Hand-over after the visit to the integrator

He builds test rigs and wants a six-legged motion platform (hexapod). It replays recorded road, sea and air motion under vehicle turrets and similar equipment. He fits each one into a different customer's hall and adds his own control cabinet. We plan on 36 a year.

**Payload**
- 3,000 kg, with its centre of mass 500 mm above the mounting face.
- This turret needs 36 M16 threads, evenly spaced on a 1,320 mm circle, and two 16 mm dowel holes on that circle. Other customers will bring other patterns.
- Its cables hang through the middle: at least 400 mm clear.

**Motion**, each axis alone from the middle position, with the turning point ours to choose
- Surge and sway ±300 mm at 0.6 m/s; heave ±250 mm at 0.5 m/s.
- Roll and pitch ±12°, yaw ±15°, all at 25°/s.
- 4 m/s² in heave, fully loaded.
- Recordings run for eight hours a day.

**Site**
- Indoor hall with a concrete floor, 400 V three-phase and compressed air at 6 bar.
- Mounting face no higher than 2.7 m in the middle position.
- The machine stands within a 4.5 m circle.
- Every piece must pass, carried level, through a door 2.4 m wide.
- At most 3.5 t without the cabinet.

**Safety and service**
- Losing a supply mustn't let the payload drop.
- A run into the end of travel at full speed may cost some cheap parts, not the machine.
- Whatever supplies we use must be lockable for service (ISO 14118).
- Everything that connects it to hall and cabinet ends at one place on the base.
- He must be able to measure the joints' true positions after installation, for his controller.
- Greasing mustn't need dismantling.

It is a middle-priced product: cost counts, but after safety and stiffness. Processes and suppliers are open.

**Design reasoning**

**What the legs must do**

I put the lower joints about 1.42 m from the middle and the upper ones 1.12 m, in pairs, with the two triangles turned by 60°. A leg is 1,697 mm between joint centres at mid stroke and stands at 52°, so it gives 0.79 of its force to lifting and 0.62 to pushing sideways. Rolling 12° lengthens the worst leg by 184 mm, yawing 15° by 189 mm. I give the legs 280 mm inward and 300 mm outward to the buffers, with limit switches at −220 and +260. Within the switches the platform heaves 318 mm up and 294 mm down, shifts 380 mm, tilts 14° and yaws 20°.

I estimate the moving structure at 1,050 kg, so about four tonnes move. At rest, level, each leg carries 4,050 × 9.81 / (6 × 0.786) = 8.4 kN. A 12° tilt moves the payload's centre aside and brings the worst leg to about 12 kN.

**Screws, and air to carry the weight**

Each leg has a 50 × 20 ball screw. The motor gives 45 N m; over 30 and 40 teeth and at 90% efficiency that is 45 × 4/3 × 2π/0.02 × 0.9 = 16.9 kN. The drive limits the peak to 25 kN. At 2,000 rpm the leg runs at 500 mm/s.

The spinning parts matter more than I expected. Rotor, pulleys and screw come to about 0.0275 kg m² at the screw, which acts like 2.7 t in each leg. At 4 m/s² in heave they take 8.5 kN, and the load 11.9 kN: 20.4 kN, above the rated force on every peak. So three air cylinders of 125 mm bore share the weight. At 6 bar each pushes 7.4 kN, together 21 kN upward, and the leg's peak drops to 16 kN. The legs still hold everything without air.

The cylinders are 998 mm long for 900 mm of stroke. One of ISO 15552 length would be 62 mm longer and leave 447 mm downward, where I estimate that the worst combined pose asks for 506. The special length gives 509, only 3 to spare, so that pose must be worked out exactly before release.

**Folding the motor back**

A motor in line with the screw is simplest. But it is 300 mm long where a belt case is 64, so the leg grows by 236 mm and the mounting face rises to 2.71 m, before any coupling. I fold the motor back beside the tube.

Brake and encoder then act through the belts, so two 21 mm belts run side by side. The 80 N m brake pulls 80 / 0.038 = 2.1 kN, which either 3 kN belt bears alone. A switch counts each belt's teeth, and a broken one stops the machine. The brake holds 33 kN at the screw.

Three angular contact bearings carry the screw: two in tandem for the push, one for the pull. The 80 mm chromed rod slides in a bronze bush and on two wear bands in a honed tube. Nothing keys it against turning; the upper joint takes the screw's 80 N m, and the controller corrects the length.

Recorded motion mixes the axes, and a 12° tilt on a leg that has swung 10° makes 22°, too much for ordinary rod ends. I use universal joints: two equal yokes and a cross with 28 mm pins in needle bearings. Each bearing sees 12.5 kN at the leg's peak and, by estimate, 24 kN in a hit on an end stop, against 66 kN static.

**Hitting the end at full speed**

Each end has a polyurethane buffer (TPU, 92 Shore A), on which a leg can be parked, over an aluminium honeycomb ring. The lower ring crushes at 4,838 mm² × 18 MPa = 87 kN. I estimate 2.3 kJ for the worst hit downward. With a ring 55 mm long the stop would take 2.54 kJ, and so little in hand doesn't cover an estimate and the scatter of honeycomb. So the lower ring is 75 mm long. The further 20 mm take 1.74 kJ more while load and drive add 0.7: the stop takes 4.3 kJ, against 3.0. That costs 20 mm of inward stroke, and the lower limit switch sits as much higher. The rings are renewed afterwards.

**A stiff way from wide legs to a narrow ring**

Each pair of legs meets the frame 1,112 mm from the middle and the top plate's bolts lie at 600. If a flat 100 × 8 box beam reached across that gap at each corner, a third of the accelerated payload, 13.8 kN, would bend it by 0.7 mm. So six diagonals rise at 32° from a triangular frame to the top plate. Each carries 13 kN along its length and shortens by about 0.02 mm. Rails tie them together, braces prop the top plate between them, and the centre stays open.

The payload's pattern isn't cut into the frame. It is in a separate aluminium ring, 1,400 across, 40 thick, with a 480 mm opening, so another customer means another ring. In steel it would weigh 280 kg more. One of its two dowels sits in a radial slot, since aluminium grows more than the steel below.

**A base that comes through the door**

A one-piece base would be 2.8 m across at its narrowest, even without the outriggers behind the pedestals. I split it into three pedestals and three bolted tie beams; eighteen M20 anchors hold it. Pedestal and corner blocks are ductile iron, because two joint seats at compound angles are awkward to weld and easy to cast. With 108 of each a year, sand casting suits them. The seats stand on bosses and are milled after the flange.

The 864 yokes a year are investment cast, bored, quenched and tempered, and then ground in one holding. Crosses are milled, case-hardened and ground. Housings, heads, pistons and collars are turned, with seats and threads that must run true cut in one chucking. Plates are laser, plasma or flame cut. The frame is sawn box section, vented, welded and stress relieved; only then are its three pads and its top plate milled, so weld distortion doesn't reach the joints.

**Leads and hoses**

Each motor has one hybrid cable, clipped at both ends of a free loop. Front cables and hoses run inside two of the tie beams to a connector plate behind the rear pedestal. Each air line ends there in a lockable ball valve, which vents its cylinder when shut.

**Building and servicing it**

The base is anchored first. Joints and legs are built on the bench, and each leg is bolted to its pedestal and stayed. The frame comes down from a crane, the rods run out into its recesses, and the cylinders go in last from the inside. The dowels bring each block back to its place. Two small holes beside each joint's seat take survey targets. The screw's nut is greased at mid stroke through a plugged port in the tube.

**Check**

- Payload 3,000 kg: met for the legs, 16 of 25 kN; the strength of frame and castings has still to be worked out. Its pattern: met, 36 M16 and two 16 mm holes on 1,320 mm. Other patterns: met by changing the ring.
- Opening 400 mm: met, 480.
- Strokes and angles: met, with the margins above.
- Speeds: met at the ends of travel; surge and sway 0.72 m/s, heave 0.60 m/s, tilt about 32°/s, yaw 38°/s.
- 4 m/s² in heave: met by estimate, 16 of 25 kN; to be tested.
- Eight hours a day: met for the motors' heat by estimate; unbroken heaving at 4 m/s² asks for √(4² + 12²/2) = 9.4 kN rms, against the rated 16.9. The life of screws, belts, joints and welds must be calculated for his recordings, then tested.
- Stiffness: shown only for the frame's members; that of the whole machine, with its lowest natural frequency, is still to be calculated.
- Face height 2.7 m: met, 2,421 mm; the screw brake has the other 279 to grow into. Circle 4.5 m: met, 4.06 m over the valve levers.
- Door 2.4 m: met; the frame is 2,122 mm across its narrow way.
- Mass 3.5 t: met by estimate, 2.9 t.
- Hall supplies, 400 V and 6 bar: met. Concrete floor: the anchors' pull must be checked for each hall.
- Loss of power or air: met at rest, where the brakes hold 33 kN against 12; braking from full speed is to be tested.
- End of travel at full speed: met by estimate for energy; the lower stop takes 4.3 kJ against 3.0, the upper one 1.75 against 1.4; to be tested. The screw sees up to 82 kN, and the static ratings of its nut and its one pull bearing must first be checked against that.
- Lockable supplies: met for the air; the mains need a lockable switch in his cabinet, which we must ask of him.
- One connection place, survey points: met. Greasing: met; for the screw's nut one plug comes out.
- Cost: not costed; quotes and machining times are needed before release.

One weak spot can't stay, for with it the safety that the brief puts first is missed. There is no brake on the screw itself. If both belts of a leg failed at once with the platform high and loaded, the lower stop couldn't absorb the fall: without air, even 8.4 kN over 591 mm is 5.0 kJ, against its 4.3. Before release each screw must get its own spring-applied brake, strong enough to catch the loaded leg, and a speed sensor that sets it at once, since the belt switches can miss a break while the motor stands still. I still have to work out the brake's torque, how late it may act, and where it sits, since it lengthens the leg. The catch is then to be tested. The model has neither the screw brakes nor their speed sensors yet.

Two others stay open. Changing belts needs the payload off and a crane on the frame; the integrator must say whether his customers can do that. The air cylinders aren't a stock length, so a maker must confirm them.

design.py (build123d, millimetres) builds the pieces and their assembly, and ends with product, the parts list, where each made piece names the folder of its shop programs. Its other words: bodies: what moves as one, the first standing still; joins: how the copies of a body hold; joints: a tree, each at 0 in the pose drawn; flexible: thin and springy; stops: copies that meet at the end of a range; loops: pins that close a linkage; couples: gears, screws, belts and cables; cables: drawn only; order: each copy with the way it comes from, and how far; show: about six seconds of the product at work; stands: false if it is held, hung or bolted down; mounted: what a wall, door or bench holds; carries: the load of its use; yearly: how many are made in a year; spec: the ratings, loads, sizes and flows of such a product; drives: what moves each axis; tools: tool points with their payload; tolerances: datums, sizes and fits that matter, by piece. Part 1 of 4:

FILE: design.py
"""Six-axis motion test platform: six ball screw legs, three air cylinders and a welded truss with a payload ring."""
import math
from collections import defaultdict

from build123d import *


# ---------------------------------------------------------------- the skeleton
PEDESTALS = (90, 210, 330)  # degrees round z; the frame's sides lie above them
CORNERS = (30, 150, 270)  # the frame's corners
LOW_R, LOW_S, LOW_Z = 1410, 146, 196  # lower joint centres: outward, sideways, up
UP_R, UP_S = 1112, 137  # upper joint centres
LEG = 1697  # between joint centres, at mid stroke
TRAVEL_IN, TRAVEL_OUT = 280, 300  # from mid stroke, to the buffers
TRIP_IN, TRIP_OUT = 220, 260  # to the limit switches; from 500 mm/s a brake that is 50 ms late stops the leg 51 and 39 further on

LOW = Vector(LOW_R, LOW_S, LOW_Z)
LEG_RUN = Vector(UP_R, -UP_S, LOW_Z).rotate(Axis.Z, 60) - LOW
LEG_WAY = (LEG_RUN + Vector(0, 0, math.sqrt(LEG**2 - LEG_RUN.length**2))) / LEG
UP_Z = LOW_Z + LEG * LEG_WAY.Z

# ---------------------------------------------------------------- threads and holes
PITCH = {3: 0.5, 4: 0.7, 5: 0.8, 6: 1, 8: 1.25, 10: 1.5, 12: 1.75, 14: 2, 16: 2, 20: 2.5}
CLEAR = {3: 3.4, 4: 4.5, 5: 5.5, 6: 6.6, 8: 9, 10: 11, 12: 13.5, 14: 15.5, 16: 17.5, 20: 22}
HEAD = {3: (5.5, 2.5), 4: (7, 3), 5: (8.5, 4), 6: (10, 5), 8: (13, 6), 10: (16, 8), 12: (18, 10), 14: (21, 12), 16: (24, 14)}  # ISO 4762: head, key
FINE = 2  # pitch of the tube, rod and ring nut threads
RELIEF = 4  # width of their relief grooves
DOWEL_D, DOWEL_L = 12, 40  # ISO 2338: two take the legs' sideways thrust off each block's screws, in holes reamed through block and plate together
SPOT_FACE, WASHER_T = (26, 1.5), 2.5  # each block's screws bear on hard washers, in seats that are cut through the casting's skin
SURVEY_HOLE = (8, 8)  # diameter and depth: two beside each yoke take the targets by which the joints are surveyed
BOTTOM, TOP = (Align.CENTER, Align.CENTER, Align.MIN), (Align.CENTER, Align.CENTER, Align.MAX)


def polar(d, angles):
    return [(d / 2 * math.cos(math.radians(a)), d / 2 * math.sin(math.radians(a))) for a in angles]


def both_sides(points):
    """The points, and their mirror images across x in reverse order: half an outline gives the whole."""
    return list(points) + [(x, -y) for x, y in reversed(points) if y]


# ---------------------------------------------------------------- universal joint
YOKE_H = 90  # flange face to joint centre
FLANGE_D, FLANGE_T = 150, 14
PILOT_D, PILOT_H = 90, 3  # the recess that takes a yoke's pilot
YOKE_PILOT = PILOT_D - 0.12  # the play comes off the pilot
YOKE_BOLTS = polar(128, [a + half for half in (0, 180) for a in (51, 77, 103, 129)])  # M12 hexagon bolts: a ring spanner reaches them under the other yoke's ears
EAR_R, EAR_IN, EAR_OUT, EAR_BOSS_D = 33, 44, 73, 62
FORK = [(126, 0), (126, FLANGE_T), (126, 34, -80), (2 * EAR_OUT, 80, 180), (124, YOKE_H + EAR_R + 1, 90)]  # diameter, height, arc
CAP_D, CAP_IN, CAP_OUT = 48, 39, 68  # the cap's ends, from the joint centre
CAP_CLIP_D, CAP_CLIP_W, CAP_CLIP_T = 50.5, 1.85, 1.75  # DIN 472 48 x 1.75 and its groove
NEEDLE_BORE, NEEDLE_D, NEEDLE_L = 28, 35, 20  # HN2820, within the ear: 66 kN static, against 12.5 kN at the leg's peak and 16.5 kN under the brake
# The cup takes its size from its seat. Pressing the cap into the ear closes the seat by 0.03, to 34.98 (N6), where the needles stand at 28.04: 0.05 of play
NEEDLE_FREE, NEEDLE_SEAT, JOURNAL = (35.04, 28.1), NEEDLE_D + 0.01, NEEDLE_BORE - 0.01  # the loose cup's outside and bore; H7; g5
CAP_SEAL_W, CAP_SEAL_Z = 4, 0.5  # the lip seal in the cap's nose
SHIM_D, SHIM_BORE, SHIM_T, SHIM_SINK = 26, 6, 1.5, 1  # the thrust disc and its recess in the cap's floor
CROSS_FLOAT = 0.04  # grooves, clips, caps and cross are measured, and discs from 1.40 to 1.60 are picked to leave 0.02 to 0.06
CROSS_BODY, CROSS_ROOT, CROSS_NECK, CROSS_SHOULDER = 36, 2, 31, 36  # a cube, whose pins step down from their necks
CROSS_WAY, CROSS_NIPPLE_TURN = 6, 40  # the grease way through each pair of pins; the nipple points between two ears
CROSS_SLIDE, CROSS_PIVOT, CROSS_TILT, CROSS_DRAW = 25.5, (33, 21), 27.5, 31  # an uncapped cross is slid into one ear, tilted about this point and drawn out at this angle
CAP_L, NEEDLE_Z = CAP_OUT - CAP_IN, EAR_IN - CAP_IN
CAP_FLOOR = NEEDLE_Z + NEEDLE_L
SHIM_Z = CAP_FLOOR + SHIM_SINK - SHIM_T
CROSS_TIP, CAP_CLIP_WALL = CAP_IN + SHIM_Z - CROSS_FLOAT / 2, CAP_OUT + CAP_CLIP_T
CAP_NOSE, CAP_SEAT = CAP_D - 0.1, CAP_D + 0.06  # the nose passes through the ear; the seat grips with 55 MPa, and the peak load puts 20 on its edge
CAP_OUTSIDE = [(CAP_D - 1.5, 0), (CAP_NOSE, 2), (CAP_NOSE, NEEDLE_Z - 1), (CAP_SEAT, NEEDLE_Z), (CAP_SEAT, CAP_L - 0.5), (CAP_D - 1, CAP_L)]
CAP_BORE = [(NEEDLE_D + 0.5, 0), (NEEDLE_SEAT, CAP_SEAL_Z), (NEEDLE_SEAT, CAP_FLOOR), (SHIM_D + 0.5, CAP_FLOOR),
            (SHIM_D + 0.5, CAP_FLOOR + SHIM_SINK), (0, CAP_FLOOR + SHIM_SINK)]

# ---------------------------------------------------------------- belt drive: z along the leg, x toward the motor
FOOT_D, FOOT_T = 188, 18
CASE_Z, CASE_H, CASE_ROOF = YOKE_H + FOOT_T, 64, 12
CASE_R, CASE_HALF, CASE_WAIST, CASE_END, CASE_CORNER = 100, 110, 110, 330, 8
WELL_R, BAY_HALF, BAY_FROM, BAY_TO, BAY_CORNER = 56, 94, 115, 316, 12  # the room for pulleys and belt
CASE_TOP = CASE_Z + CASE_H
TIE_BOLTS, TIE_SINK = polar(144, (70, 110, 150, -150, -110, -70)), (18, 11)  # M10, sunk in the case, into the housing
FOOT_SCREWS = polar(168, (52, 90, 128, -128, -90, -52))  # M10 into the case, outside the yoke's flange
ROOF_BOLTS = polar(144, (25, -25))  # M10 through the case's roof into the housing
FOOT_SPIGOT, FOOT_TOP = 2 * WELL_R - 0.06, FOOT_T + 3.2
FOOT_OUTSIDE = [(FOOT_D - 2, 0), (FOOT_D, 1), (FOOT_D, FOOT_T), (FOOT_SPIGOT, FOOT_T), (FOOT_SPIGOT, FOOT_TOP - 0.5), (FOOT_SPIGOT - 1, FOOT_TOP)]
FOOT_WELL = [(60, FOOT_TOP - 2), (60, FOOT_TOP)]  # room under the screw's retainer
FOOT_BOLTS = [(-y, x) for x, y in YOKE_BOLTS]  # its yoke stands across the pedestal's
FOOT_RECESS = [(PILOT_D + 1, 0), (PILOT_D, 0.5), (PILOT_D, PILOT_H), (0, PILOT_H)]
COVER_T, COVER_BEND, COVER_FROM, COVER_H = 2, 2, 60, 58  # the belt cover, a tray under the case
COVER_HALF, CASE_CHAMFER = CASE_HALF + 0.1, 1.5
COVER_SCREWS = [(x, z) for x in (135, 300) for z in (14, 46)]  # M6, in each flank
COVER_CORNERS = both_sides([(315, 99)])  # M6, from below
# Brake and encoder act through the belts, so two run side by side, and either bears the brake's 80 N m (2.1 kN) alone. A switch counts each one's teeth
# against the encoder: if one breaks or strips, the machine stops on the other, and stays stopped until both are new.
BELT_PITCH, BELT_TEETH, BELT_W = 8, 90, 21
BELT_SWITCHES, BELT_SWITCH_D, BELT_SWITCH_L, BELT_LENS = both_sides([(94, 26)]), 12, 64, 6  # M12 x 1, through the roof, inside the loops
BELT_LAND, BELT_BACK = 0.69, 1.55  # inside and outside the pitch line
BELT_TOOTH = [(2.9, 0), (1.2, 3.1)]  # half a tooth: along the belt, depth
SCREW_TEETH, MOTOR_TEETH = 40, 30
MOTOR_X = 219.6  # the centre distance that this belt gives
PULLEY_Z, PULLEY_FACE, PULLEY_HUB, PULLEY_SKIRT, PULLEY_FLANGE = 120, 46, 55, 7.5, 1  # the rim reaches down round the retainer
BELT_LANE = (PULLEY_FACE + PULLEY_FLANGE) / 2  # from the middle of one lane to that of the other; an ISO 13050 belt may be 0.8 over its width
BELT_Z = [PULLEY_Z - PULLEY_SKIRT + (PULLEY_FACE + k * BELT_LANE) / 2 for k in (1, -1)]
KEY_W, KEY_H, KEY_L, KEY_DEPTH, KEY_Z = 10, 8, 32, 5, 144  # DIN 6885
RETAINER_D, RETAINER_T = 50, 8
RETAINER_INSIDE = [(26.9, 0), (CLEAR[12], 6.7), (CLEAR[12], RETAINER_T)]  # countersunk for ISO 10642 M12
SHAFT_TAP = 28  # depth of the DIN 332 M12 thread in each shaft's end
SLED_T, SLED_HALF, SLED_FROM, SLED_GAP, SLED_SLIDE = 12, 105, 111, 3, 4  # the sliding motor plate
TENSION_T, TENSION_HALF = 8, 100
TENSION_SCREWS = [(y, z) for z in (20, CASE_H + SLED_T / 2) for y in (-70, 70)]  # M6: two into the case, two draw the motor plate
POWER_D, LEAD_D, SENSOR_D, STRAP_D = 16, 5, 6, 2.5  # motor cable, switch lead, sensor lead, cable tie
CLIP_REACH, CLIP_Z, CLIP_TAB = 16, 16, 2  # the P-clip that holds the motor cable to the case; the thin leads pass over it
CLIP_GRIP, CLIP_WALL = 1, 2.5  # each clip is so much smaller than its one cable, and stands so far out round it
CLIP_R = POWER_D / 2 + CLIP_WALL
MOTOR_Z = CASE_TOP + SLED_T
MOTOR_SIDE, MOTOR_L, MOTOR_FLANGE_T, MOTOR_COVER = 200, 300, 16, 45
MOTOR_SPIGOT, MOTOR_BOLTS = 180, polar(215, (45, 135, 225, 315))  # IEC 60072 flange FF215
MOTOR_SHAFT, MOTOR_SHAFT_L = 32, 58  # ISO 775 short shaft end
MOTOR_EYES = [(45, 170), (-45, 45)]  # across, along
MOTOR_NOTCHES, MOTOR_LID_SCREWS = both_sides([(46, 94), (-46, 94)]), both_sides([(91, 58), (-91, 58)])  # the screws of its rear cover
PLUG_X, PLUG_Z, PLUG_END = CASE_END + TENSION_T + CLIP_R, 275, 160
MOTOR_PASS = 92  # the hole in the case's roof under the motor

# ---------------------------------------------------------------- screw, tube and rod; profiles are (diameter, height[, arc radius])
THRUST_BORE, THRUST_D, THRUST_W, THRUST_Z = 40, 90, 20, 178
THRUST_ROWS = 3  # a preloaded set: two in tandem take the push (95.5 kN, more than the screw), one the pull
LOCK_NUT_T, LOCK_RELIEF = 14, (37.7, -1, 2.5)  # the undercut of the lock nut's thread (diameter, from, to) runs under the bearings
SCREW_D, SCREW_LEAD, SCREW_L, SCREW_STUB = 50, 20, 847, 35
SCREW_Z = THRUST_Z + THRUST_ROWS * THRUST_W
NUT_D, NUT_L, NUT_FLANGE_D, NUT_FLANGE_T = 75, 114, 108, 18
NUT_BOLTS, NUT_SINK = polar(91, range(0, 360, 45)), (14, 8.5)  # M8, sunk in the flange that meets the buffer
STEADY_BORE, STEADY_BEARING_D, STEADY_W = 25, 47, 12  # a 6005 at the screw's tip
TUBE_D, TUBE_Z, TUBE_L = 125, 295, 761  # the length is that between its shoulders
TUBE_BORE, TUBE_THREAD, TUBE_THREAD_L = 110, 120, 25
TUBE_PILOT, TUBE_END = 116, 39  # a pilot beyond each thread centres the bore on screw and bush
ROD_D = 80
ROD_BORE, ROD_THREAD, ROD_FOOT, ROD_END, ROD_L = 60, 70, 30, 41, 734  # the length is that between its shoulders
ROD_LEAD = (ROD_D - 4, 6)  # ISO 5597 lead-in for the seal: diameter, length
ROD_SLOT, SPANNER_HOLE = (12, 12), (8, 6)  # width and depth, for a blade in the rod's tip and for a pin spanner
SERVICE_ANGLE, OUTER_ANGLE, BREATHER_D = 135, 270, 12  # round the tube; M12 x 1.5
NIPPLE_SINK, GREASE_WAY = (12, 4), 4  # the flush nipples lie in spot faces
HOUSING_PILOT, HOUSING_D, HOUSING_NECK, HOUSING_H = 100, 166, 136, TUBE_Z - CASE_TOP
RING_THREAD, RING_H, RING_BORE = 95, 15, 56  # the ring nut over the thrust bearings
RING_PINS = polar(80, range(0, 360, 90))  # for a pin spanner
# Each end stop is a polyurethane buffer, on which a leg may be parked, over a honeycomb ring that crushes at an even 87 kN and is renewed after a hit.
# The worst hit is at 500 mm/s, tilted, with the full payload, no air and the drive still pushing 25 kN: 3,000 J down and 1,400 J up.
# The stops take 4,280 J in 51 mm, where the collar meets the guide head, and 1,750 J in 22 mm. The screw then bears 82 kN at most, and a joint 48 kN.
LOW_CRUSH, HIGH_CRUSH = (97, 57, 75), (111.6, 83, 29)  # outside, bore, length
LOW_BUFFER, HIGH_BUFFER = (102, 60, 10), (106, 82, 16)  # outside, bore, thickness; the lower one has a skirt round its ring
BUFFER_LIP_D, BUFFER_LIP, CRUSH_PLAY = TUBE_PILOT - 0.4, 3, 0.4  # a tip of the tube holds each one's lip
TUBE_FLOOR, TUBE_SET = TUBE_END + BUFFER_LIP, 35  # from the tube's shoulder
HOUSING_SEAT, HOUSING_FLOOR = THRUST_Z - CASE_TOP, HOUSING_H - TUBE_FLOOR
HOUSING_SET_Z, HOUSING_SETS = HOUSING_H - TUBE_SET, (45, 135, 225, 315)
GUIDE_Z, GUIDE_D, GUIDE_H, GUIDE_FLAT, GUIDE_PIN_Z = TUBE_Z + TUBE_L, 140, 130, 58, 105
BUSH_D, BUSH_Z, BUSH_L, BUSH_GROOVE = 90, TUBE_FLOOR + HIGH_CRUSH[2], 40, (6, 1.5)  # a grease groove inside and outside: width, depth
SEAL_D, SEAL_H, SEAL_Z = 95, 10, 115
HOME_SIDE, HOME_Z, HOME_L, HOME_SCREWS, HOME_TAP = 18, 80, 70, (87, 101), 8.5  # the home switch on the guide head
HOME_STEP, HOME_KNEE, HOME_PLUG = 19, 26, (60, 64, 30)  # its top steps out, clear of the collar; its angled plug: up, out, length
# Its laser meets the collar 10 inside the rim, 53 to 633 away over the whole stroke. It is taught to switch at mid stroke, 220 from the nearer limit,
# so that its state also tells the drive which way home lies.
HOME_LENS = (48, 5)  # up, out
MOUNT_SIDE, MOUNT_H, MOUNT_Z = 25, 7, (25, TUBE_L - 45)  # the tie mounts that hold its lead so high above the tube
# The collar has no shoulder to stop on: it is turned until its bolts stand right with the piston's nipple at the port, and a ring jams it on the rod's tip.
COLLAR_H, COLLAR_BORE, COLLAR_SET_Z, COLLAR_VENT_Z = 90, 72, 18, 70
COLLAR_THREAD_L, COLLAR_GAP, JAM_H, JAM_KEY = 60, 1, 18, 36  # any clocking lies within 0.5 of that gap
COLLAR_Z = LEG - YOKE_H - COLLAR_H
ROD_Z = COLLAR_Z - COLLAR_GAP - ROD_L
PISTON_D, PISTON_L, PISTON_PIN_Z = 109, NUT_L + ROD_FOOT + 2, 76
PISTON_Z, PISTON_SET_Z = ROD_Z - PISTON_L, PISTON_L - ROD_FOOT / 2
BAND_D, BAND_T, BAND_W, BAND_Z = 109.8, 1.5, 25, (14, 92)
GREASE_Z, GREASE_W = NUT_L / 2, 8  # the groove round the nut
PORT_Z = PISTON_Z + GREASE_Z - TUBE_Z  # at mid stroke the gun's nozzle reaches the piston's nipple through a plugged port
SWITCH_Z = (PISTON_Z - NUT_FLANGE_T - TRIP_IN - TUBE_Z, ROD_Z + TRIP_OUT - TUBE_Z)  # up the tube
BREATHER_Z = (20, 745)  # one under the piston, three above it
SET_L, SET_TIP = 16, (3.8, 1.9)  # M8 set screws with brass tips lock the big threads


def male_end(thread, d, length):
    """A fine thread with its chamfer and relief, from the tip at height 0 to the shoulder."""
    root = thread - 3
    return [(root, 0), (thread, 1.5), (thread, length - RELIEF - 1.5), (root, length - RELIEF), (root, length), (d, length)]


def female_end(thread, length):
    """The thread that takes it, from the mouth at height 0 to the floor."""
    return [(thread + 1, 0), (thread, 0.5), (thread, length - RELIEF), (thread + 1, length - RELIEF), (thread + 1, length)]


def turned_round(profile, at):
    """The same profile, running down from a height."""
    return [(d, at - z) for d, z in reversed(profile)]


def raised(profile, by):
    return [(d, z + by) for d, z in profile]


def grooved(d, grooves):
    """The corners of grooves (diameter, from, to) in a face of diameter d."""
    return [p for root, low, high in grooves for p in ((d, low), (root, low), (root, high), (d, high))]


TUBE_NOSE = TUBE_END - TUBE_THREAD_L
TUBE_TIP = [(TUBE_PILOT - 1, 0), (TUBE_PILOT - 0.05, 0.5), (TUBE_PILOT - 0.05, TUBE_NOSE), *raised(male_end(TUBE_THREAD, TUBE_D, TUBE_THREAD_L), TUBE_NOSE)]
TUBE_SOCKET = [*female_end(TUBE_THREAD, TUBE_THREAD_L + RELIEF), *raised([(TUBE_PILOT + 1, 0), (TUBE_PILOT, 0.5)], TUBE_THREAD_L + RELIEF), (TUBE_PILOT, TUBE_FLOOR)]
TUBE_OUTSIDE = raised(TUBE_TIP, -TUBE_END) + turned_round(TUBE_TIP, TUBE_L + TUBE_END)
TUBE_INSIDE = [(TUBE_BORE + 2, -TUBE_END), (TUBE_BORE, 3 - TUBE_END), (TUBE_BORE, TUBE_L + TUBE_END - 3), (TUBE_BORE + 2, TUBE_L + TUBE_END)]
ROD_OUTSIDE = [*raised(male_end(ROD_THREAD, ROD_D, ROD_FOOT), -ROD_FOOT), (ROD_D, ROD_L - ROD_LEAD[1]),
               *turned_round(male_end(ROD_THREAD, ROD_LEAD[0], ROD_END), ROD_L + ROD_END)]
ROD_INSIDE = [(ROD_BORE + 2, -ROD_FOOT), (ROD_BORE, 2 - ROD_FOOT), (ROD_BORE, ROD_L + ROD_END - 2), (ROD_BORE + 2, ROD_L + ROD_END)]
HOUSING_OUTSIDE = [(HOUSING_PILOT - 2, -5), (HOUSING_PILOT - 0.04, -4), (HOUSING_PILOT - 0.04, 0), (HOUSING_D, 0), (HOUSING_D, 30),
                   (151, 57, 52), (HOUSING_NECK, 84, -52), (HOUSING_NECK, HOUSING_H - 2), (HOUSING_NECK - 4, HOUSING_H)]
RING_Z = SCREW_Z - CASE_TOP
HOUSING_INSIDE = [(78, -5), (78, HOUSING_SEAT), (THRUST_D, HOUSING_SEAT), (THRUST_D, RING_Z - 2),
                  *turned_round(female_end(RING_THREAD, HOUSING_FLOOR - RING_Z + 2), HOUSING_FLOOR), *turned_round(TUBE_SOCKET, HOUSING_H)]
RING_OUTSIDE = [(THRUST_D - 1, 0), (THRUST_D - 1, 2.5), (RING_THREAD - 3, 2.5), (RING_THREAD, 4), (RING_THREAD, RING_H - 1.5), (RING_THREAD - 3, RING_H)]
RING_INSIDE = [(76, 0), (76, 2), (RING_BORE, 2), (RING_BORE, RING_H)]
GUIDE_OUTSIDE = [(GUIDE_D - 2, 0), (GUIDE_D, 1), (GUIDE_D, GUIDE_H - 3), (GUIDE_D - 6, GUIDE_H)]
GUIDE_POCKET = HIGH_CRUSH[0] + CRUSH_PLAY
GUIDE_RECESS = [(GUIDE_POCKET + 1, TUBE_FLOOR), (GUIDE_POCKET, TUBE_FLOOR + 0.5), (GUIDE_POCKET, BUSH_Z)]
GUIDE_INSIDE = [*TUBE_SOCKET, *GUIDE_RECESS, (BUSH_D + 2, BUSH_Z), (BUSH_D, BUSH_Z + 1), (BUSH_D, BUSH_Z + BUSH_L), (ROD_D + 1, BUSH_Z + BUSH_L),
                (ROD_D + 1, SEAL_Z), (SEAL_D, SEAL_Z), (SEAL_D, SEAL_Z + SEAL_H + 1), (ROD_D + 1, SEAL_Z + SEAL_H + 1), (ROD_D + 1, GUIDE_H)]
BUSH_SEAT, BUSH_BORE = BUSH_D + 0.09, ROD_D + 0.2  # pressing and the rod's chrome leave 0.07 of play
BUSH_GROOVES = [(d, (BUSH_L - BUSH_GROOVE[0]) / 2, (BUSH_L + BUSH_GROOVE[0]) / 2) for d in (BUSH_D - 2 * BUSH_GROOVE[1], ROD_D + 2 * BUSH_GROOVE[1])]
BUSH_OUTSIDE = [(BUSH_SEAT, 0), *grooved(BUSH_SEAT, BUSH_GROOVES[:1]), (BUSH_SEAT, BUSH_L - 2), (BUSH_D - 1.5, BUSH_L)]
BUSH_INSIDE = [(ROD_D + 2, 0), (BUSH_BORE, 2), *grooved(BUSH_BORE, BUSH_GROOVES[1:]), (BUSH_BORE, BUSH_L - 1), (ROD_D + 2, BUSH_L)]
COLLAR_OUTSIDE = [(FLANGE_D - 4, 0), (FLANGE_D, 2), (FLANGE_D, COLLAR_H - 2), (FLANGE_D - 4, COLLAR_H)]
COLLAR_INSIDE = [(ROD_THREAD + 1, 0), (ROD_THREAD, 0.5), (ROD_THREAD, COLLAR_THREAD_L - 0.5), (ROD_THREAD + 1, COLLAR_THREAD_L), (COLLAR_BORE, COLLAR_THREAD_L + 0.5),
                 (COLLAR_BORE, COLLAR_H - PILOT_H), *turned_round(FOOT_RECESS[:3], COLLAR_H)]
JAM_OUTSIDE = [(ROD_THREAD - 3, 0), (ROD_THREAD, 1.5), (ROD_THREAD, JAM_H - 1.5), (ROD_THREAD - 3, JAM_H)]
BAND_GROOVES = [(BAND_D - 2 * BAND_T, z, z + BAND_W + 0.2) for z in BAND_Z]  # diameter, from, to
PISTON_OUTSIDE = [(PISTON_D - 2, 0), (PISTON_D, 1), *grooved(PISTON_D, BAND_GROOVES), (PISTON_D, PISTON_L - 1), (PISTON_D - 2, PISTON_L)]
PISTON_INSIDE = [(NUT_D + 2, 0), (NUT_D, 1), (NUT_D, NUT_L + 1), (ROD_THREAD, NUT_L + 1), (ROD_THREAD, PISTON_L)]
STEADY_L, STEADY_LIP, STEADY_BARB, STEADY_SEAT = 18, 3, STEADY_BEARING_D - 0.8, STEADY_BEARING_D - 0.04  # the bearing snaps in behind a lip
STEADY_D = ROD_BORE - 0.8  # slides in the rod's drawn bore, also when the acetal is warm
STEADY_OUTSIDE = [(STEADY_D, 0), (STEADY_D, STEADY_L - 2), (STEADY_D - 2, STEADY_L)]
STEADY_INSIDE = [(STEADY_BEARING_D + 0.6, 0), (STEADY_BARB, 2), (STEADY_BARB, STEADY_LIP - 0.1), (STEADY_SEAT, STEADY_LIP - 0.1),
                 (STEADY_SEAT, STEADY_LIP + STEADY_W), (42, STEADY_LIP + STEADY_W), (42, STEADY_L)]
CLIP25_GROOVE, CLIP25_W, CLIP25_T = 23.9, 1.3, 1.2  # DIN 471 25 x 1.2

# ---------------------------------------------------------------- pedestal: x outward, y sideways
FLOOR_T, FLOOR_CORNER = 20, 12
FLOOR_OUTLINE = both_sides([(1640, 310), (1580, 310), (1580, 420), (1200, 420), (1200, 155), (1100, 155)])
FLOOR_ANCHORS = both_sides([(1500, 366), (1228, 302)])  # M20
ANCHOR_L = 85  # above the floor; another 170 are bonded into the concrete and left out
BLOCK_T, BLOCK_WALL, BLOCK_BOSS, BLOCK_DRAFT, CAST_FILLET = 22, 26, 3, 2, 6  # draft and fillets are those of a sand casting
BLOCK_OUTLINE = both_sides([(1635, 308), (1450, 308), (1280, 210)])
BLOCK_BOLTS = both_sides([(1608, 284), (1468, 287), (1303, 187), (1303, 0)])  # M12
BLOCK_DOWELS, BLOCK_SURVEY = both_sides([(1303, 130)]), [(68, -88), (-68, 88)]
BUNDLE_SLANT = 13  # two P-clips, back to back under one screw, hold a front pedestal's motor cables
BUNDLE_SCREWS = both_sides([(1538, 296)])  # M6; one casting serves left and right
BLOCK_FRONT, BLOCK_SIDE, BLOCK_APEX, BLOCK_EAVES = 1330, 262, (1518, 222), (1586, 126)
BLOCK_RIBS, RIB_T, RIB_FILLET = (-75, 75), 12, 2.5
BACK_AT, BACK_SLOPE = (1637.5, 25), 63  # the sloping face that the outrigger is bolted to
OUTRIGGER_T, OUTRIGGER_FROM, OUTRIGGER_TO, OUTRIGGER_HALF = 25, 1642, 1762, 218
OUTRIGGER_ANCHORS = both_sides([(1708, 172)])
CHEEK_T, CHEEK_L, CHEEK_HALF = 15, 108, 200
CHEEK_BOLTS = [(up, y) for up in (32, 79) for y in (-168, 0, 168)]  # M12: up the slope, sideways
PAD_T, PAD_FROM, PAD_TO, PAD_HALF = 15, 1035, 1272, 160
PAD_SCREWS = both_sides([(1130, 70), (1245, 120)])  # M10
TIE_W, TIE_H, TIE_WALL, TIE_CORNER, TIE_R, TIE_HALF, TIE_CUT = 100, 60, 4, 8, 1025, 1075, 45
TIE_SCREWS = [(x, y) for x in (-1048, 1048) for y in (-25, 25)]  # M12, reached through the sloping ends
HOSE_HOLE, HOSE_HOLE_X, HOSE_HOLE_Z = 32, 830, 27  # in the tie beam's inner wall; one beam serves left and right
TRIM_T, TRIM_L, TRIM_FOOT = 1.5, 14, 10  # the edge trim round a duct's mouth
EARTH_X, EARTH_Z = 995, 38  # the M6 earth screw at each end of the outer wall
EARTH_D, LUG_TAB, LUG_REACH, LUG_SLEEVE = 4.5, 1, 26.5, 6.7  # a 6 mm2 lead and its ring terminal
PANEL_T, PANEL_BEND, PANEL_FROM, PANEL_X, PANEL_H, PANEL_HALF, PANEL_FOOT = 6, 6, 1690, 1900, 125, 190, 110  # connector plate
PANEL_FOOT_OUTLINE = [(PANEL_X - 40, PANEL_HALF), (OUTRIGGER_TO, PANEL_FOOT), (PANEL_FROM, PANEL_FOOT)]
PANEL_SCREWS = both_sides([(1706, 85), (1742, 85)])  # M8
POWER_SOCKETS = [(y, 45) for y in (-150, -90, -30, 30, 90, 150)]  # M25 x 1.5
SIGNAL_SOCKETS = [(y, 100) for y in (-130, -98, -16, 16, 52, 98, 130)]  # M16 x 1.5
AIR_SOCKETS = [(y, 100) for y in (-168, -56, 168)]  # G3/4
EARTH_STUD = [(0, 26)]  # M8
PANEL_EARTHS, PANEL_CLIPS = both_sides([(1815, 120)]), both_sides([(1775, 30 + CLIP_REACH)])  # M6, in its foot

# ---------------------------------------------------------------- support cylinder
PILLOW_H, PILLOW_L, PILLOW_W, PILLOW_BOLTS, PILLOW_FOOT, PILLOW_BORE, PILLOW_Y = 42.9, 165, 48, 121, 17, 30, 122  # UCP206
PILLOW_LONG = 22.2  # from the middle of its inner ring to the long end
PIVOT_R = 1125
TRUNNION_D, TRUNNION_HUB, TRUNNION_HUB_L, TRUNNION_SHOULDER, TRUNNION_END = 40, 56, 56, PILLOW_Y - PILLOW_LONG, 142
TRUNNION_FLATS, TRUNNION_FLAT_L = 36, 70
TRUNNION_HALF = [(TRUNNION_HUB, TRUNNION_HUB_L / 2 - 8), (TRUNNION_D, TRUNNION_HUB_L / 2), (TRUNNION_D, TRUNNION_SHOULDER),
                 (PILLOW_BORE - 0.01, TRUNNION_SHOULDER), (PILLOW_BORE - 0.01, TRUNNION_END - 1), (PILLOW_BORE - 2, TRUNNION_END)]
PIN_D, PIN_BUSH_D, PIN_BUSH_L, CLEVIS_W, CLEVIS_GAP, CLEVIS_R = 25, 28, 25, 65, 36.4, 25
PIN_HALF = [(PIN_D - 0.05, CLEVIS_W / 2 + 0.1), (CLIP25_GROOVE, CLEVIS_W / 2 + 0.1), (CLIP25_GROOVE, CLEVIS_W / 2 + 0.1 + CLIP25_W),
            (PIN_D - 0.05, CLEVIS_W / 2 + 0.1 + CLIP25_W), (PIN_D - 0.05, 37), (PIN_D - 2, 38)]
CLEVIS_FOOT_H, CLEVIS_FOOT_T, CLEVIS_ROD_H, CLEVIS_THROAT, CLEVIS_ROOT = 77, 15, 78, 40, 9
AIR_BORE, AIR_BARREL, AIR_STROKE, AIR_SIDE, AIR_CAP, AIR_PISTON = 125, 133, 900, 140, 30, 38  # short covers: 98 and the stroke, against ISO 15552's 160
AIR_ROD, AIR_THREAD, AIR_NOSE_D, AIR_NOSE_L, AIR_NUT_T, AIR_PORT = 32, 27, 60, 48, 13.5, 20.96
AIR_OUT, AIR_THREAD_L, AIR_ENGAGED = 60, 50, 36  # run in, the rod's shoulder stands so far from the cover; its thread, and how much is in the clevis
AIR_COVER, AIR_BOSS, AIR_RIB, AIR_WIPER = 132, (26, 55), (8, 14), (44, 8)  # across; the others are width and height
AIR_PORT_Z, AIR_VENT_Y, AIR_CUSHION_Y = 16, -24, 26  # from each end; the upper port and the cushion screws lie beside the middle
AIR_BOLTS = polar(110 * math.sqrt(2), (45, 135, 225, 315))  # M12, on ISO 15552's square
AIR_L = 2 * AIR_CAP + AIR_PISTON + AIR_STROKE
HOSE_D, HOSE_BORE, AIR_WAY = 25, 19, 15  # the last is the bore of the fittings: 7.4 l/s at full speed lose 0.4 bar
# A hose is cut from the coil and drawn bare through grommet and duct. Then a union nut is slid on each end, and squeezes it on the fitting's tail.
TAIL_L, TAIL_BARB, UNION_THREAD, UNION_THREAD_L, UNION_FLATS = 30, 20.5, 30, 10, 36
ELBOW_H, ELBOW_REACH, BULKHEAD_L = 26, 46, 40
ELBOW_LIFT = 30  # the front elbows are turned so far up the barrel, and their hoses arch over the pillow blocks
PIPE_THREAD, PIPE_PITCH = 26.44, 1.814  # G3/4
VALVE_L, VALVE_BORE, VALVE_DEEP, VALVE_BALL, VALVE_STEM, VALVE_NECK, VALVE_H, VALVE_REACH = 62, 20, 14, 28, 8, 32, 48, 92

# ---------------------------------------------------------------- moving frame: x outward, y sideways, heights at mid stroke
BOX, BOX_WALL, BOX_CORNER = 100, 8, 12
VENT_D = 4  # every hollow of the frame is vented for welding and stress relief
FRAME_Z, SIDE_R, CORNER_R = 1723, 823, 1299
FRAME_TOP = FRAME_Z + BOX
SEAT_T, SEAT_SIDE, SEAT_BACK = 30, 683, 880  # the pad under each corner: how far it runs along the sides, and its inner edge
DECK_T, WEB_T, WEB_Y = 12, 12, 60  # a deck and two webs box each corner in
DIAGONAL_R, DIAGONAL_HEEL, DIAGONAL_SLOPE = 680, 860, 32
RAIL_Z, CORNER_RAIL_Z = 2082, 2092
BRACE, BRACE_WALL, BRACE_CORNER, BRACE_FOOT_Z, BRACE_TOP = 50, 4, 6, 2105, (700, 112)
GUSSET_T, GUSSET_Y = 12, 868
GUSSET_OUTLINE = [(0, 0), (76, 0), (76, 8), (12, 102), (0, 102)]
APEX_T, APEX_R, APEX_Z, APEX_H = 12, 705, 2255, 35
TOP_Z, TOP_T, TOP_R, TOP_SIDE, TOP_HALF, TOP_BLEND = 2351, 30, 740, 773, 239, 200
TOP_OPENING, TOP_NOTCH = 1130, 50
TOP_BOLTS = polar(1200, range(0, 360, 20))  # M16
TOP_SPARES = polar(1190, [a + k * 4.5 for a in range(0, 360, 20) for k in (-1, 1)])  # for the M10 screws of other adapters
TOP_DOWELS = polar(1280, (90, 270))  # they locate the payload ring
DOWEL_SLOT = (DOWEL_D + 3, DOWEL_D + 0.05)  # the second one only clocks the ring, in a radial slot that lets the aluminium grow
FACING = 5  # stock on the corner pads and the top plate, milled off in the welded frame
TOP_NOTCHES = polar(TOP_OPENING, range(10, 360, 20))
LUG_T, LUG_R, LUG_Z, LUG_TOP, LUG_NOSE = 50, 640, 1648, 1815, 46
LUG_BOLT_Z = (LUG_Z + LUG_TOP) / 2
CORNER_T, CORNER_WALL, CORNER_BOSS, CORNER_FRONT, CORNER_BACK = 18, 18, 12, 1255, 1005
CORNER_OUTLINE = both_sides([(1294, 198), (1240, 229), (940, 229), (885, 150)])
CORNER_BOLTS = both_sides([(1274, 183), (1105, 205), (965, 203), (910, 135), (1274, 0)])  # M12
CORNER_DOWELS, CORNER_RIBS, CORNER_SURVEY = both_sides([(940, 95)]), (-82, 82), [(92, -45), (92, 75)]
PAYLOAD_D, PAYLOAD_T, PAYLOAD_OPENING, PAYLOAD_SINK = 1400, 40, 480, 17
PAYLOAD_KG, PAYLOAD_CIRCLE = 3000, 1320  # the rated load and its bolt circle
PAYLOAD_HOLES = polar(PAYLOAD_CIRCLE, range(5, 360, 10))  # M16
PAYLOAD_DOWELS = polar(PAYLOAD_CIRCLE, (0, 180))  # 16 H7
SENSOR_R, SENSOR_L, SENSOR_W, SENSOR_H, SENSOR_WALL, SENSOR_FLOOR = 1000, 74, 104, 76, 6, 8
SENSOR_FEET = [(0, -16), (0, 16)]  # M6
SENSOR_LID_T, SENSOR_LID_OVER, SENSOR_SOCKET_Z = 12, 3, 50
SENSOR_LID_SCREWS = [(x, y) for x in (-30, 30) for y in (-45, 45)]  # M4
BOARD_L, BOARD_W, BOARD_T, BOARD_CORNER, BOARD_POST, BOARD_PLUG = 50, 70, 1.6, 3, 10, (-17, 15)
BOARD_HOLES = [(x, y) for x in (-20, 20) for y in (-30, 30)]  # M3

PIVOT_LOW = Vector(PIVOT_R, 0, FLOOR_T + PAD_T + PILLOW_H)
PIVOT_HIGH = Vector(LUG_R - PILLOW_H, 0, LUG_BOLT_Z)
AIR_SPAN = (PIVOT_HIGH - PIVOT_LOW).length
# 509 of the stroke lie below the piston and 391 above. With every crush ring spent, at 331 each way, the legs ask for 506 and 386.
AIR_DOWN = round(AIR_SPAN - (CLEVIS_FOOT_H + AIR_L + AIR_OUT + AIR_THREAD_L - AIR_ENGAGED + CLEVIS_ROD_H), 1)


# ================================================================ sketches and features that many pieces share
def half_section(outside, inside=()):
    """The section of a turned piece, to be revolved about z. A third number is the radius of the arc that ends at that point."""
    back = list(inside)[::-1] or [(0, outside[-1][1]), (0, outside[0][1])]
    points = [*outside, *back, outside[0]]
    with BuildSketch(Plane.XZ) as section:
        with BuildLine():
            for a, b in zip(points, points[1:]):
                if len(b) > 2:
                    RadiusArc((a[0] / 2, a[1]), (b[0] / 2, b[1]), -b[2])
                elif a[:2] != b[:2]:
                    Line((a[0] / 2, a[1]), (b[0] / 2, b[1]))
        make_face()
    return section.sketch


def outline(points, corner=0, plane=Plane.XY):
    area = sum(a[0] * b[1] - b[0] * a[1] for a, b in zip(points, [*points[1:], points[0]]))
    with BuildSketch(plane) as flat:
        Polygon(*(points if area > 0 else points[::-1]), align=None)
        if corner:
            fillet(flat.vertices(), corner)
    return flat.sketch


def at_height(points, z, down=False):
    """Places on a level face; holes run down from them, or up from a face that looks down."""
    return [Pos(x, y, z) * Rot(180 * down, 0, 0) for x, y in points]


def radial(angle, r, z):
    """A place on a round face, with its z pointing outward."""
    return Rot(0, 0, angle) * Pos(r, 0, z) * Rot(0, 90, 0)


def drill(places, d, depth):
    with Locations(*places):
        Cylinder(d / 2, depth, align=TOP, mode=Mode.SUBTRACT)


def tap(places, d, depth):
    """Blind threads, with the drill's hole two pitches deeper."""
    drill(places, d, depth)
    drill(places, d - PITCH[d], depth + 2 * PITCH[d])


def nipple_seat(place, wall):
    """A spot face for a flush M6 nipple, and its hole through the wall."""
    drill([place], *NIPPLE_SINK)
    drill([place], 6, NIPPLE_SINK[1] + 8)
    drill([place], 6 - PITCH[6], wall + 1)


def yoke_seat(place):
    """The pilot recess and eight threads that take a yoke, in a block."""
    drill([place], PILOT_D, PILOT_H)
    tap([place * p for p in at_height(YOKE_BOLTS, 0)], 12, 19)


def survey_places(seats, points, boss):
    """For each of a block's two seats, places in the face that its boss stands on."""
    return [[seat * Pos(x, k * y, -boss) for x, y in points] for seat, k in zip(seats, (1, -1))]


def flange_holes(points, top, thickness):
    """Spot-faced holes for a block's M12 screws."""
    drill(at_height(points, top), CLEAR[12], thickness)
    drill(at_height(points, top + CAST_FILLET), SPOT_FACE[0], SPOT_FACE[1] + CAST_FILLET)


def foot_of(casting, z):
    """The inside corners where a casting's body rises from its flange."""
    flange = max(casting.faces().filter_by(Plane.XY).filter_by_position(Axis.Z, z - 0.1, z + 0.1), key=lambda f: f.area)
    rising = [f for f in casting.faces() if f.bounding_box().max.Z > z + 1 and f.bounding_box().min.Z > z - 0.1]
    return [e for e in flange.edges() if any(e in f.edges() for f in rising)]


def hollow_square(w, h, wall, corner):
    with BuildSketch(Plane.YZ) as section:
        RectangleRounded(w, h, corner)
        RectangleRounded(w - 2 * wall, h - 2 * wall, corner - wall, mode=Mode.SUBTRACT)
    return section.sketch


class Member:
    """A sawn length of section. It lies along the x of `frame`, between two planes whose normals point away from it."""

    def __init__(self, frame, start, end):
        self.place = frame.location
        self.ends = [Plane(frame.to_local_coords(p.origin), z_dir=frame.to_local_coords(frame.origin + p.z_dir)) for p in (start, end)]

    def saw(self, section):
        extrude(section, amount=1500, both=True)
        for end in self.ends:
            split(bisect_by=end, keep=Keep.BOTTOM)


def flipped(v):
    return Vector(v.X, -v.Y, v.Z)


def mirrored(plane):
    return Plane(flipped(plane.origin), z_dir=flipped(plane.z_dir))


def turned(plane, angle):
    return Plane(plane.origin.rotate(Axis.Z, angle), z_dir=plane.z_dir.rotate(Axis.Z, angle))


# ================================================================ the joints' axes
def joint_frame(centre, way):
    """Origin in a joint's centre, z along its leg, x along the fixed yoke's pins, which lie in a radial plane."""
    return Plane(centre, x_dir=Vector(way.Z, 0, -way.X), z_dir=way).location


def leg_frame(side):
    """Lower joint on that side (1 or -1) of a pedestal. Its x points to the motor."""
    return joint_frame(LOW, LEG_WAY) if side > 0 else joint_frame(flipped(LOW), flipped(LEG_WAY))


def head_frame(side):
    """Upper joint on that side of a frame corner."""
    way = LEG_WAY.rotate(Axis.Z, -60)
    return joint_frame((UP_R, side * UP_S, UP_Z), flipped(way) if side > 0 else way)


LOW_SEATS = [leg_frame(side) * Pos(0, 0, -YOKE_H) for side in (1, -1)]
CORNER_PLACE = Pos(0, 0, FRAME_Z - SEAT_T) * Rot(180, 0, 0)  # the corner block is drawn standing on its flange
HIGH_SEATS = [CORNER_PLACE.inverse() * head_frame(side) * Pos(0, 0, YOKE_H) * Rot(180, 0, 0) for side in (1, -1)]
LOW_SURVEY, HIGH_SURVEY = survey_places(LOW_SEATS, BLOCK_SURVEY, BLOCK_BOSS), survey_places(HIGH_SEATS, CORNER_SURVEY, CORNER_BOSS)
BACK = Plane((BACK_AT[0], 0, BACK_AT[1]), x_dir=Vector(-1, 0, 0).rotate(Axis.Y, BACK_SLOPE), z_dir=Vector(0, 0, 1).rotate(Axis.Y, BACK_SLOPE))


# ================================================================ universal joint
def yoke_casting(stock=0):
    """Fork and flange; `stock` is left under the flange and on the ears' bosses for machining."""
    with BuildPart() as yoke:
        revolve(half_section(FORK), Axis.Z)
        with BuildSketch(Plane.YZ):
            with Locations((0, YOKE_H)):
                Circle(EAR_R)
            Rectangle(2 * EAR_R, YOKE_H, align=(Align.CENTER, Align.MIN))
        extrude(amount=FLANGE_D, both=True, mode=Mode.INTERSECT)
        with Locations(Pos(0, 0, YOKE_H) * Rot(0, 90, 0)):
            Cylinder(EAR_BOSS_D / 2, 2 * (EAR_OUT + 4))
        fillet(yoke.edges(Select.NEW), 1)
        Box(2 * (EAR_OUT + stock), FLANGE_D, 2 * YOKE_H, align=BOTTOM, mode=Mode.INTERSECT)
        with BuildSketch(Plane.XZ):
            with Locations((0, FLANGE_T + 5 + YOKE_H)):
                SlotOverall(2 * YOKE_H, 2 * EAR_IN, rotation=90)
        extrude(amount=FLANGE_D, both=True, mode=Mode.SUBTRACT)
        under = -(PILOT_H + stock) if stock else 0
        revolve(half_section([(FLANGE_D, under), (FLANGE_D, FLANGE_T - 1.5), (FLANGE_D - 3, FLANGE_T)]), Axis.Z)
        fillet(foot_of(yoke, FLANGE_T), 2)
    return yoke.part


def make_yoke():
    with BuildPart() as yoke:
        add(yoke_casting())
        revolve(half_section([(YOKE_PILOT, 0.5 - PILOT_H), (YOKE_PILOT, 0)]), Axis.Z)
        chamfer(yoke.edges().group_by(Axis.Z)[0], 0.4)
        drill(at_height(YOKE_BOLTS, FLANGE_T), CLEAR[12], FLANGE_T)
        drill([radial(0, EAR_OUT + 1, YOKE_H)], CAP_D, 2 * EAR_OUT + 2)
        drill([radial(a, CAP_CLIP_WALL, YOKE_H) for a in (0, 180)], CAP_CLIP_D, CAP_CLIP_W)
    return yoke.part


CROSS_WAYS = [radial(angle, CROSS_TIP, 0) for angle in range(0, 360, 90)]
CROSS_NIPPLE = Pos(0, 0, CROSS_BODY / 2) * Rot(0, 0, CROSS_NIPPLE_TURN)

def make_cross():
    with BuildPart() as cross:
        Box(CROSS_BODY, CROSS_BODY, CROSS_BODY)
        root, step = CROSS_BODY / 2, (CROSS_NECK - NEEDLE_BORE) / 2
        pin = round_part([(CROSS_NECK + 2 * CROSS_ROOT, root), (CROSS_NECK, root + CROSS_ROOT, -CROSS_ROOT), (CROSS_NECK, CROSS_SHOULDER),
                          (JOURNAL, CROSS_SHOULDER + step, -step), (JOURNAL, CROSS_TIP - 0.5), (JOURNAL - 1, CROSS_TIP)])
        with Locations(*[radial(angle, 0, 0) for angle in range(0, 360, 90)]):
            add(pin)
        drill(CROSS_WAYS, CROSS_WAY, CROSS_TIP)
        drill([CROSS_NIPPLE], 6 - PITCH[6], CROSS_BODY / 2 + CROSS_WAY)
        drill([CROSS_NIPPLE], 6, 8)
    return cross.part


def make_bearing_cap():
    with BuildPart() as cap:
        revolve(half_section(CAP_OUTSIDE, [*CAP_BORE, (0, CAP_L)]), Axis.Z)
    return cap.part


# ================================================================ leg
def make_foot_plate():
    with BuildPart() as plate:
        revolve(half_section(FOOT_OUTSIDE, [*FOOT_RECESS, (0, FOOT_WELL[0][1]), *FOOT_WELL]), Axis.Z)
        drill(at_height(FOOT_BOLTS, FOOT_T), 12, FOOT_T)
        drill(at_height(FOOT_SCREWS, FOOT_T), CLEAR[10], FOOT_T)
    return plate.part


def case_outline():
    with BuildSketch() as flat:
        Circle(CASE_R)
        add(outline(both_sides([(CASE_END, CASE_HALF), (CASE_WAIST, CASE_HALF), (0, CASE_R)])))
        fillet(flat.vertices().group_by(Axis.X)[-1], CASE_CORNER)
    return flat.sketch


def case_room():
    with BuildSketch() as flat:
        Circle(WELL_R)
        add(outline(both_sides([(BAY_TO, BAY_HALF), (BAY_FROM, BAY_HALF), (BAY_FROM, WELL_R), (0, WELL_R)])))
        fillet(flat.vertices().filter_by_position(Axis.X, BAY_FROM, BAY_TO), BAY_CORNER)
    return flat.sketch


def on_case_end(points, x=CASE_END):
    return [Pos(x, y, z) * Rot(0, 90, 0) for y, z in points]


def on_flanks(half):
    return [Pos(x, k * half, z) * Rot(-90 * k, 0, 0) for k in (-1, 1) for x, z in COVER_SCREWS]


def under_motor(points):
    return [(MOTOR_X + x, y) for x, y in points]


def make_transfer_case():
    with BuildPart() as case:
        extrude(case_outline(), CASE_H)
        chamfer(case.edges().group_by(Axis.Z)[0], CASE_CHAMFER)
        extrude(case_room(), CASE_H - CASE_ROOF, mode=Mode.SUBTRACT)
        drill([Pos(0, 0, CASE_H)], HOUSING_PILOT, CASE_ROOF)
        drill([Pos(MOTOR_X, 0, CASE_H)], MOTOR_PASS, CASE_ROOF)
        drill(at_height(TIE_BOLTS + ROOF_BOLTS, CASE_H), CLEAR[10], CASE_H)
        with BuildSketch(Plane.XY.offset(CASE_H)):
            with Locations(*under_motor(MOTOR_BOLTS)):
                SlotCenterToCenter(2 * SLED_SLIDE, CLEAR[12])
        extrude(amount=-CASE_ROOF, mode=Mode.SUBTRACT)
        drill(at_height(TIE_BOLTS, 0, down=True), *TIE_SINK)
        tap(at_height(FOOT_SCREWS, 0, down=True), 10, 25)
        tap(at_height(COVER_CORNERS, 0, down=True), 6, 12)
        drill(at_height(BELT_SWITCHES, CASE_H), BELT_SWITCH_D, CASE_ROOF)
        drill(on_flanks(CASE_HALF), 6, CASE_HALF - BAY_HALF + 1)
        drill(on_case_end(TENSION_SCREWS[:2]), 6, CASE_END - BAY_TO)
    return case.part


def cover_outline(half):
    """Seen from below, with flanks that reach so far to each side."""
    floor, end = COVER_HALF - COVER_BEND - 1, CASE_END - CASE_CORNER
    with BuildSketch() as flat:
        add(outline(both_sides([(end, half), (CASE_WAIST, half), (CASE_WAIST, floor), (COVER_FROM, CASE_R)])))
        Circle(FOOT_D / 2 + 0.5, mode=Mode.SUBTRACT)
    return flat.sketch


def make_belt_cover():
    outside = COVER_HALF + COVER_T
    with BuildPart() as cover:
        with BuildSketch(Plane.YZ):
            with Locations((0, COVER_T + COVER_H)):
                RectangleRounded(2 * outside, 2 * (COVER_H + COVER_T), COVER_BEND + COVER_T)
                RectangleRounded(2 * COVER_HALF, 2 * COVER_H, COVER_BEND, mode=Mode.SUBTRACT)
        extrude(amount=CASE_END)
        extrude(cover_outline(outside + 1), COVER_T + COVER_H, mode=Mode.INTERSECT)
        drill([Pos(0, 0, COVER_T) * p for p in on_flanks(outside)], CLEAR[6], COVER_T)
        drill(at_height(COVER_CORNERS, COVER_T), CLEAR[6], COVER_T)
    return cover.part


SLED_END = CASE_END - SLED_GAP
SLED_TAPS = on_case_end([(y, z - CASE_H) for y, z in TENSION_SCREWS[2:]], SLED_END)


def make_motor_plate():
    with BuildPart() as plate:
        extrude(outline(both_sides([(SLED_END, SLED_HALF), (SLED_FROM, SLED_HALF)]), CASE_CORNER), SLED_T)
        drill([Pos(MOTOR_X, 0, SLED_T)], MOTOR_SPIGOT + 0.5, SLED_T)
        drill(at_height(under_motor(MOTOR_BOLTS), SLED_T), CLEAR[12], SLED_T)
        tap(SLED_TAPS, 6, 14)
    return plate.part


def make_tension_plate():  # x across the case, y up it
    with BuildPart() as plate:
        extrude(outline([(-TENSION_HALF, 0), (TENSION_HALF, 0), (TENSION_HALF, CASE_H + SLED_T + 3), (-TENSION_HALF, CASE_H + SLED_T + 3)], 4), TENSION_T)
        drill(at_height(TENSION_SCREWS, TENSION_T), CLEAR[6], TENSION_T)
        drill([Pos(CLIP_REACH, CLIP_Z, TENSION_T)], 6, TENSION_T)
    return plate.part


def make_pulley_retainer():
    with BuildPart() as disc:
        revolve(half_section([(RETAINER_D, 0), (RETAINER_D, RETAINER_T)], RETAINER_INSIDE), Axis.Z)
    return disc.part


HOUSING_SET_HOLES = [radial(a, HOUSING_NECK / 2, HOUSING_SET_Z) for a in HOUSING_SETS]
SWITCH_HOLES = [radial(90, TUBE_D / 2, z) for z in SWITCH_Z]
BREATHER_HOLES = [*[radial(SERVICE_ANGLE, TUBE_D / 2, z) for z in (BREATHER_Z[0], PORT_Z)],
                  *[radial(OUTER_ANGLE + a, TUBE_D / 2, BREATHER_Z[1]) for a in (-90, 0, 90)]]
COLLAR_VENT = radial(0, FLANGE_D / 2, COLLAR_VENT_Z)
GUIDE_NIPPLE, PISTON_NIPPLE = radial(OUTER_ANGLE, GUIDE_D / 2, BUSH_Z + BUSH_L / 2), radial(180, PISTON_D / 2, GREASE_Z)
GUIDE_SET_HOLE, PISTON_SET_HOLE = radial(0, GUIDE_D / 2, TUBE_SET), radial(0, PISTON_D / 2, PISTON_SET_Z)
GUIDE_PINS, PISTON_PINS = ([radial(a, d / 2, z) for a in (0, 180)] for d, z in ((GUIDE_D, GUIDE_PIN_Z), (PISTON_D, PISTON_PIN_Z)))
BUSH_HOLES = [radial(a, BUSH_GROOVES[0][0] / 2, BUSH_L / 2) for a in (0, 180)]


def make_bearing_housing():
    with BuildPart() as housing:
        revolve(half_section(HOUSING_OUTSIDE, HOUSING_INSIDE), Axis.Z)
        tap(at_height(TIE_BOLTS + ROOF_BOLTS, 0, down=True), 10, 22)
        drill(HOUSING_SET_HOLES, 8, 12)
    return housing.part


def make_ring_nut():
    with BuildPart() as nut:
        revolve(half_section(RING_OUTSIDE, RING_INSIDE), Axis.Z)
        drill(at_height(RING_PINS, RING_H), 5, 6)
    return nut.part


def buffer_profiles(outside, bore, thickness, ring=None):
    """From the lip to the face that is struck; `ring` is the crush ring that lies in its skirt."""
    room, skirt = (ring[0] + CRUSH_PLAY, ring[2]) if ring else (bore, 0)
    length = skirt + thickness
    return ([(BUFFER_LIP_D, 0), (BUFFER_LIP_D, BUFFER_LIP), (outside, BUFFER_LIP), (outside, length - 1), (outside - 2, length)],
            [(room, 0), (room, skirt), (bore, skirt), (bore, length)])


def make_buffer(*sizes):
    with BuildPart() as buffer:
        revolve(half_section(*buffer_profiles(*sizes)), Axis.Z)
    return buffer.part


def make_lower_buffer():
    return make_buffer(*LOW_BUFFER, LOW_CRUSH)


def make_upper_buffer():
    return make_buffer(*HIGH_BUFFER)


def make_leg_tube():
    with BuildPart() as tube:
        revolve(half_section(TUBE_OUTSIDE, TUBE_INSIDE), Axis.Z)
        drill(SWITCH_HOLES, 8, 10)
        drill(BREATHER_HOLES, BREATHER_D, 10)
    return tube.part


def make_guide_head():
    with BuildPart() as head:
        revolve(half_section(GUIDE_OUTSIDE, GUIDE_INSIDE), Axis.Z)
        with Locations((0, GUIDE_FLAT, HOME_Z)):
            Box(GUIDE_D, GUIDE_D, GUIDE_H, align=(Align.CENTER, Align.MIN, Align.MIN), mode=Mode.SUBTRACT)
        tap([radial(90, GUIDE_FLAT, z) for z in HOME_SCREWS], 4, HOME_TAP)
        drill([GUIDE_SET_HOLE], 8, 14)
        drill(GUIDE_PINS, *SPANNER_HOLE)
        nipple_seat(GUIDE_NIPPLE, (GUIDE_D - BUSH_D) / 2)
    return head.part


def make_rod_bush():
    with BuildPart() as bush:
        revolve(half_section(BUSH_OUTSIDE, BUSH_INSIDE), Axis.Z)
        drill(BUSH_HOLES, GREASE_WAY, (BUSH_D - ROD_D) / 2)
    return bush.part


def make_piston():
    with BuildPart() as piston:
        revolve(half_section(PISTON_OUTSIDE, PISTON_INSIDE), Axis.Z)
        tap(at_height(NUT_BOLTS, 0, down=True), 8, 15)
        drill([PISTON_SET_HOLE], 8, 24)
        drill(PISTON_PINS, *SPANNER_HOLE)
        nipple_seat(PISTON_NIPPLE, (PISTON_D - NUT_D) / 2)
    return piston.part


def make_rod():
    with BuildPart() as rod:
        revolve(half_section(ROD_OUTSIDE, ROD_INSIDE), Axis.Z)
        with BuildSketch(Plane.XZ):
            with Locations((0, ROD_L + ROD_END)):
                SlotOverall(2 * ROD_SLOT[1], ROD_SLOT[0], rotation=90)
        extrude(amount=ROD_D, both=True, mode=Mode.SUBTRACT)
    return rod.part


def make_steady_ring():
    with BuildPart() as ring:
        revolve(half_section(STEADY_OUTSIDE, STEADY_INSIDE), Axis.Z)
    return ring.part


def make_rod_collar():
    with BuildPart() as collar:
        revolve(half_section(COLLAR_OUTSIDE, COLLAR_INSIDE), Axis.Z)
        tap(at_height(YOKE_BOLTS, COLLAR_H), 12, 19)
        drill([radial(0, FLANGE_D / 2, COLLAR_SET_Z)], CLEAR[8], 22)
        drill([radial(0, FLANGE_D / 2, COLLAR_SET_Z)], 8, 45)
        drill([COLLAR_VENT], BREATHER_D, 10)  # vents the hollow rod
        drill([COLLAR_VENT], BREATHER_D - 1.5, FLANGE_D / 2)
    return collar.part


def make_jam_ring():
    with BuildPart() as ring:
        revolve(half_section(JAM_OUTSIDE), Axis.Z)
        hexagon(JAM_KEY, 0, JAM_H, Mode.SUBTRACT)  # ISO 2936 key
    return ring.part


# ================================================================ base
def tie_place(angle):
    """The tie beam between the pedestals 60 degrees to each side of that angle: x along it, y inward, z = 0 under it."""
    return Rot(0, 0, angle + 90) * Pos(0, -TIE_R, FLOOR_T)


TIE_TAPS = both_sides([tuple((tie_place(60) * Pos(x, y)).position)[:2] for x, y in TIE_SCREWS[:2]])
PILLOW_FEET = both_sides([(PIVOT_R + k * PILLOW_BOLTS / 2, PILLOW_Y) for k in (-1, 1)])
PILLOW_TIPS = PILLOW_FEET[1:3]  # the two screws whose tips need room in the floor plate


def make_floor_plate():
    with BuildPart() as plate:
        extrude(outline(FLOOR_OUTLINE, FLOOR_CORNER), FLOOR_T)
        drill(at_height(FLOOR_ANCHORS, FLOOR_T), CLEAR[20], FLOOR_T)
        drill(at_height(BLOCK_BOLTS + TIE_TAPS, FLOOR_T), 12, FLOOR_T)
        drill(at_height(BLOCK_DOWELS, FLOOR_T), DOWEL_D, FLOOR_T)
        drill(at_height(PAD_SCREWS, FLOOR_T), 10, FLOOR_T)
        drill(at_height(PILLOW_TIPS, FLOOR_T), CLEAR[14], FLOOR_T)
    return plate.part
